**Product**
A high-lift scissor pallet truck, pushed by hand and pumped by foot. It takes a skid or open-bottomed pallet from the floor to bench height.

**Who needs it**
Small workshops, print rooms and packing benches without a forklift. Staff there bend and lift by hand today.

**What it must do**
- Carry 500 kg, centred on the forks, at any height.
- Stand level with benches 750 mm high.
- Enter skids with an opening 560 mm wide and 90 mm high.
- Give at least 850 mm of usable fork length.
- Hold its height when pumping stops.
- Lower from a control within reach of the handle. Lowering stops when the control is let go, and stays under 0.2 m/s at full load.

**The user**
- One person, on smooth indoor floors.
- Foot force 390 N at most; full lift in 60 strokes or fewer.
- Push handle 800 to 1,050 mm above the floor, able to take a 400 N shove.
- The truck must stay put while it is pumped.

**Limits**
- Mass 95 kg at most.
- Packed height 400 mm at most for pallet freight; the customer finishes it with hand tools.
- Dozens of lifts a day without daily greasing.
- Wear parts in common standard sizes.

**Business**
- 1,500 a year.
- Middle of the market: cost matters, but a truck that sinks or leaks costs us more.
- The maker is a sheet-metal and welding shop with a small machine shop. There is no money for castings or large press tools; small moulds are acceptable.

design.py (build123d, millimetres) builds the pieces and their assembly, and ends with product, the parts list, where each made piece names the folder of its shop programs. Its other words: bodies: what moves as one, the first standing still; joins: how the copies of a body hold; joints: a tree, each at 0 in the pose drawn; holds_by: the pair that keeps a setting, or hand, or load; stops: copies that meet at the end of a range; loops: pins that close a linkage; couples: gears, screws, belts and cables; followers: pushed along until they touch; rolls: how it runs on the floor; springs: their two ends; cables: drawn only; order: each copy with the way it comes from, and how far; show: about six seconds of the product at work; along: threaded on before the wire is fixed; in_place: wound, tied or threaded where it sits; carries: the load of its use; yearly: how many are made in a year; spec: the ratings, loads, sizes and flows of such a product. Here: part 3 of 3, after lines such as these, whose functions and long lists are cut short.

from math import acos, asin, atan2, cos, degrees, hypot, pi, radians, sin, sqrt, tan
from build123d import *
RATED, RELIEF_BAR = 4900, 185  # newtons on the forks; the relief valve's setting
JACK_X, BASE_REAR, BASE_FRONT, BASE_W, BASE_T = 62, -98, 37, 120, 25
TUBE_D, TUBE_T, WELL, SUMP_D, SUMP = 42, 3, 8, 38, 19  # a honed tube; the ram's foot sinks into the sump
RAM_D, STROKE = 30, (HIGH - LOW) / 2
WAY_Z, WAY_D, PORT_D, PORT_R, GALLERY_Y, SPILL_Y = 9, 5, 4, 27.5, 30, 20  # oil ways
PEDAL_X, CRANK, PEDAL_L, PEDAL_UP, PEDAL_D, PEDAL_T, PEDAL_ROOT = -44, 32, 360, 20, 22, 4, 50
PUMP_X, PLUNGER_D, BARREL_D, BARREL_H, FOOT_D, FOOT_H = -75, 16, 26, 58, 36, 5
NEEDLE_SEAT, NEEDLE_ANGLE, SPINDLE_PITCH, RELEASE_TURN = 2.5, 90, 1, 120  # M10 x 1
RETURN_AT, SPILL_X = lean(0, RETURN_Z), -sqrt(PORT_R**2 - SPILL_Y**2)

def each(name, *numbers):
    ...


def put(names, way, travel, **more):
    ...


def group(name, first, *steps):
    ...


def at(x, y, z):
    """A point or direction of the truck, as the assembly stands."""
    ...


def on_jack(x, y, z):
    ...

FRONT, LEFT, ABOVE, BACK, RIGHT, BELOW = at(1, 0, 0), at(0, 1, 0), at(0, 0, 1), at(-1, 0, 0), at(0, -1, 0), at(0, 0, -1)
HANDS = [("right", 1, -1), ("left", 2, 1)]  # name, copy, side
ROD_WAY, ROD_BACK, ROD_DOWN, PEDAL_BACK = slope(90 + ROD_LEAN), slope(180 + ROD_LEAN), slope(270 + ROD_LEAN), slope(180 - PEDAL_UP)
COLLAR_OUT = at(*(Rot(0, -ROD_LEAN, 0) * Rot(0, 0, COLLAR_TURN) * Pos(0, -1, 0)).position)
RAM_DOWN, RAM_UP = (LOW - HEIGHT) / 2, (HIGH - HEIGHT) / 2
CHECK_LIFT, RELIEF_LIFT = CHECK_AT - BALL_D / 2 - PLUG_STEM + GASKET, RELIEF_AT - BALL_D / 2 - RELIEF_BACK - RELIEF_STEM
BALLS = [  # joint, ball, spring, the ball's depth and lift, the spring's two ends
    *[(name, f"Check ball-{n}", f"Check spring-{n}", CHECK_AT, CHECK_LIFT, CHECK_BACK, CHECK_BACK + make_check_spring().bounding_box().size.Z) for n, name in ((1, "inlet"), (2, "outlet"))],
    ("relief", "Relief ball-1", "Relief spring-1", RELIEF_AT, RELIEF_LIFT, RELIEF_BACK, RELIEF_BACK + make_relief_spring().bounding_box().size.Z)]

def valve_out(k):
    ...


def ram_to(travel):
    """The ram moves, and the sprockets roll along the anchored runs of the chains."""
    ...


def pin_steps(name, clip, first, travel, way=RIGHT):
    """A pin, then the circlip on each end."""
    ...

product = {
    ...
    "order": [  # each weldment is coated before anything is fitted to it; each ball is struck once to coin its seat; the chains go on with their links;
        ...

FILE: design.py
        *[step for _, n, s in HANDS for name, first in ((f"Pivot pin-{n}", 2 * n - 1), (f"Centre pin-{n}", 7 + 2 * n)) for step in pin_steps(name, "Circlip 20", first, 80, at(0, -s, 0))],
        group("forks", "Heel beam-1", put(each("Heel plate", 1, 2, 3, 4) + each("Chain lug", 1, 2), BACK, 20), put("Beam cap-1", RIGHT, 10), put("Beam cap-2", LEFT, 10),
              put("Right fork-1, Left fork-1", BELOW, 60), put(each("Fork track", 1, 2) + each("Fork strap", 1, 2), BELOW, 50)),
        put("@forks", ABOVE, 80),

        *[step for _, n, s in HANDS for step in pin_steps(f"Pivot pin-{n + 2}", "Circlip 20", 3 + 2 * n, 45, at(0, -s, 0))],

        group("ram", "Ram-1", put("Ram head-1", ABOVE, 20), put("Hood bar-1", ABOVE, 10),
              group("gland", "Gland-1", put("Ram seal-1", BELOW, 15), put("Ram wiper-1", ABOVE, 10), put("Gland seal-1", BELOW, 30)),
              put("@gland", BELOW, 120), put("Ram collar-1", BELOW, 30), put("Collar screw-1", BELOW, 30)),
        group("pedal", "Pedal bar-1", put("Pedal peg-1", RIGHT, 30), put("Pedal cheek-1", RIGHT, 10), put("Pedal cheek-2", LEFT, 10),
              put(each("Pedal bolt", 1, 2), RIGHT, 60), put(each("Pedal nut", 1, 2), LEFT, 15), put("Tread-1", RIGHT, 90),
              put("Pedal bush-1", RIGHT, 10), put("Pedal bush-2", LEFT, 10),
              group("pedal roller", "Pedal roller-1", put("Roller bush-1", LEFT, 15), put("Roller bush-2", RIGHT, 15)), put("@pedal roller", ABOVE, 40),
              *pin_steps("Roller pin-1", "Circlip 12", 3, 50, LEFT)),
        group("jack", "Jack base-1", put("Pump barrel-1", ABOVE, 10), put("Pressure tube-1", ABOVE, 15), put("Cylinder cap-1", ABOVE, 25), put("Reservoir-1", ABOVE, 380),
              put("Anchor plate-1", ABOVE, 260), put(each("Pedal lug", 1, 2), BACK, 30), put("Hinge tube-1", FRONT, 20),
              group("guide arm", "Guide arm-1", put("Stop pin-1", ROD_WAY, 20)), put("@guide arm", BACK, 30),
              *[put(name, valve_out(k), 55) for k, (_, ball, spring, *_) in enumerate(BALLS) for name in (ball, spring)], put("Relief screw-1", valve_out(2), 45),
              *[put(name, valve_out(k), 35) for k, plug in enumerate(each("Valve plug", 1, 2) + each("Gallery plug", 1, 2, 3)) for name in (f"Plug gasket-{k + 1}", plug)],
              put("@ram", ABOVE, 110), put("Bleed gasket-1", FRONT, 5), put("Bleed screw-1", FRONT, 15),
              put("Plunger seal-1", ABOVE, 20), put("Plunger wiper-1", ABOVE, 10), put("Pump spring-1", ABOVE, 70),
              group("plunger", "Plunger-1", put("Spring cap-1", ABOVE, 25), put("E-clip-1", RIGHT, 25)), put("@plunger", ABOVE, 90),
              put("@pedal", PEDAL_BACK, 80), *pin_steps("Pedal pin-1", "Circlip 12", 1, 65, LEFT),
              group("release block", "Release block-1", put("Orifice-1", LEFT, 10), put(each("Port seal", 1, 2), LEFT, 5),
                    group("spindle", "Release spindle-1", put("Spindle seal-1", ROD_DOWN, 20)), put("@spindle", ROD_WAY, 45),
                    put("Stop plate-1", ROD_WAY, 50), put(each("Stop screw", 1, 2), ROD_WAY, 15), put("Release spring-1", ROD_WAY, 50), put("Cross pin-1", RIGHT, 25)),
              put("@release block", RIGHT, 20), put(each("Block screw", 1, 2), RIGHT, 55), put("Filler bung-1", FRONT, 10), put("Sprocket shaft-1", RIGHT, 140),
              *[step for hand, n, s in HANDS for step in (group(f"{hand} sprocket", f"Sprocket-{n}", put(f"Sprocket bush-{n}", at(0, s, 0), 30)),
                                                          put(f"@{hand} sprocket", at(0, s, 0), 35), put(f"Circlip 28-{3 - n}", at(0, s, 0), 5))],
              put(each("Anchor nut", 1, 3), ABOVE, 10), put(each("Chain anchor", 1, 2), ABOVE, 50), put(each("Anchor nut", 2, 4), BELOW, 20)),
        {"put": ["@jack"], "path": [at(-25, 0, 0), at(0, 0, 850)]}, *pin_steps("Hinge shaft-1", "Circlip 16", 1, 80, LEFT), put("Washer-3", ABOVE, 10), put("Jack bolt-1", ABOVE, 40),
        put(each("Offset link", 1, 2), ABOVE, 25), put(each("Offset link", 3, 4), BACK, 25), put(each("Link pin", 1, 3), RIGHT, 20), put(each("Link pin", 2, 4), LEFT, 20),
        group("hood", "Hood-1", put("Hood end-1", RIGHT, 10), put("Hood end-2", LEFT, 10)), put("@hood", ABOVE, 110), put(each("Hood screw", 1, 2), ABOVE, 15),
        put("Rod collar-1", ROD_BACK, 30), put("Release rod-1", ROD_WAY, 200), put("Rod screw-1", COLLAR_OUT, 10), put("Knob nut-1", ROD_WAY, 35), put("Knob-1", ROD_WAY, 30),
        group("handle", "Handle-1", put(each("Nut plug", 1, 2), BELOW, 20)), put("@handle", ABOVE, 70), put(each("Washer", 1, 2), BELOW, 45), put(each("Handle screw", 1, 2), BELOW, 55),
    ],
    "show": [
        {"move": {"release": RELEASE_TURN}, "seconds": 0.4}, {"move": ram_to(RAM_DOWN), "seconds": 1.4}, {"move": {"release": 0}, "seconds": 0.4},
        *[step for k in (1, 2, 3, 4) for step in ({"move": {"pedal": 2 * PEDAL_UP, **ram_to(RAM_DOWN + k * STROKE / 4)}, "seconds": 0.6}, {"move": {"pedal": 0}, "seconds": 0.3})],
    ],
    "carries": [{"on": ["Right fork-1", "Left fork-1"], "newtons": RATED}],
    "spec": {
        "size": [545, 1476, 927], "grams": 82900,
        "work": [{"drive": "ram", "by": "fluid", "out": "lift", "travel": STROKE, "newtons": 2 * RATED}],  # the chains give the forks twice the travel, and the ram twice the load
        "loads": [{"in": "Pressure tube-1", "bar": RELIEF_BAR}, {"in": "Gland-1", "bar": RELIEF_BAR}, {"joint": "pedal", "newtons": 392}],
        "flows": [{"of": "oil", "bar": RELIEF_BAR, "in": on_jack(*start), "out": on_jack(*end), "open": {valve: lift}, "shut": {valve: 0}} for valve, lift, start, end in (
            ("inlet", CHECK_LIFT, (-PORT_R, 0, WAY_Z), (PUMP_X, 0, BASE_T - 7)),
            ("outlet", CHECK_LIFT, (PUMP_X, 0, BASE_T - 7), (0, -SUMP_D / 2 - 3, WAY_Z)),
            ("relief", RELIEF_LIFT, (PUMP_X, 0, BASE_T - 7), (SPILL_X, SPILL_Y, BASE_T - 7)),
            ("release", RELEASE_TURN, (0, -GALLERY_Y, WAY_Z), (RETURN_AT[0], -PORT_R, BASE_T - 4)))],
    },
}
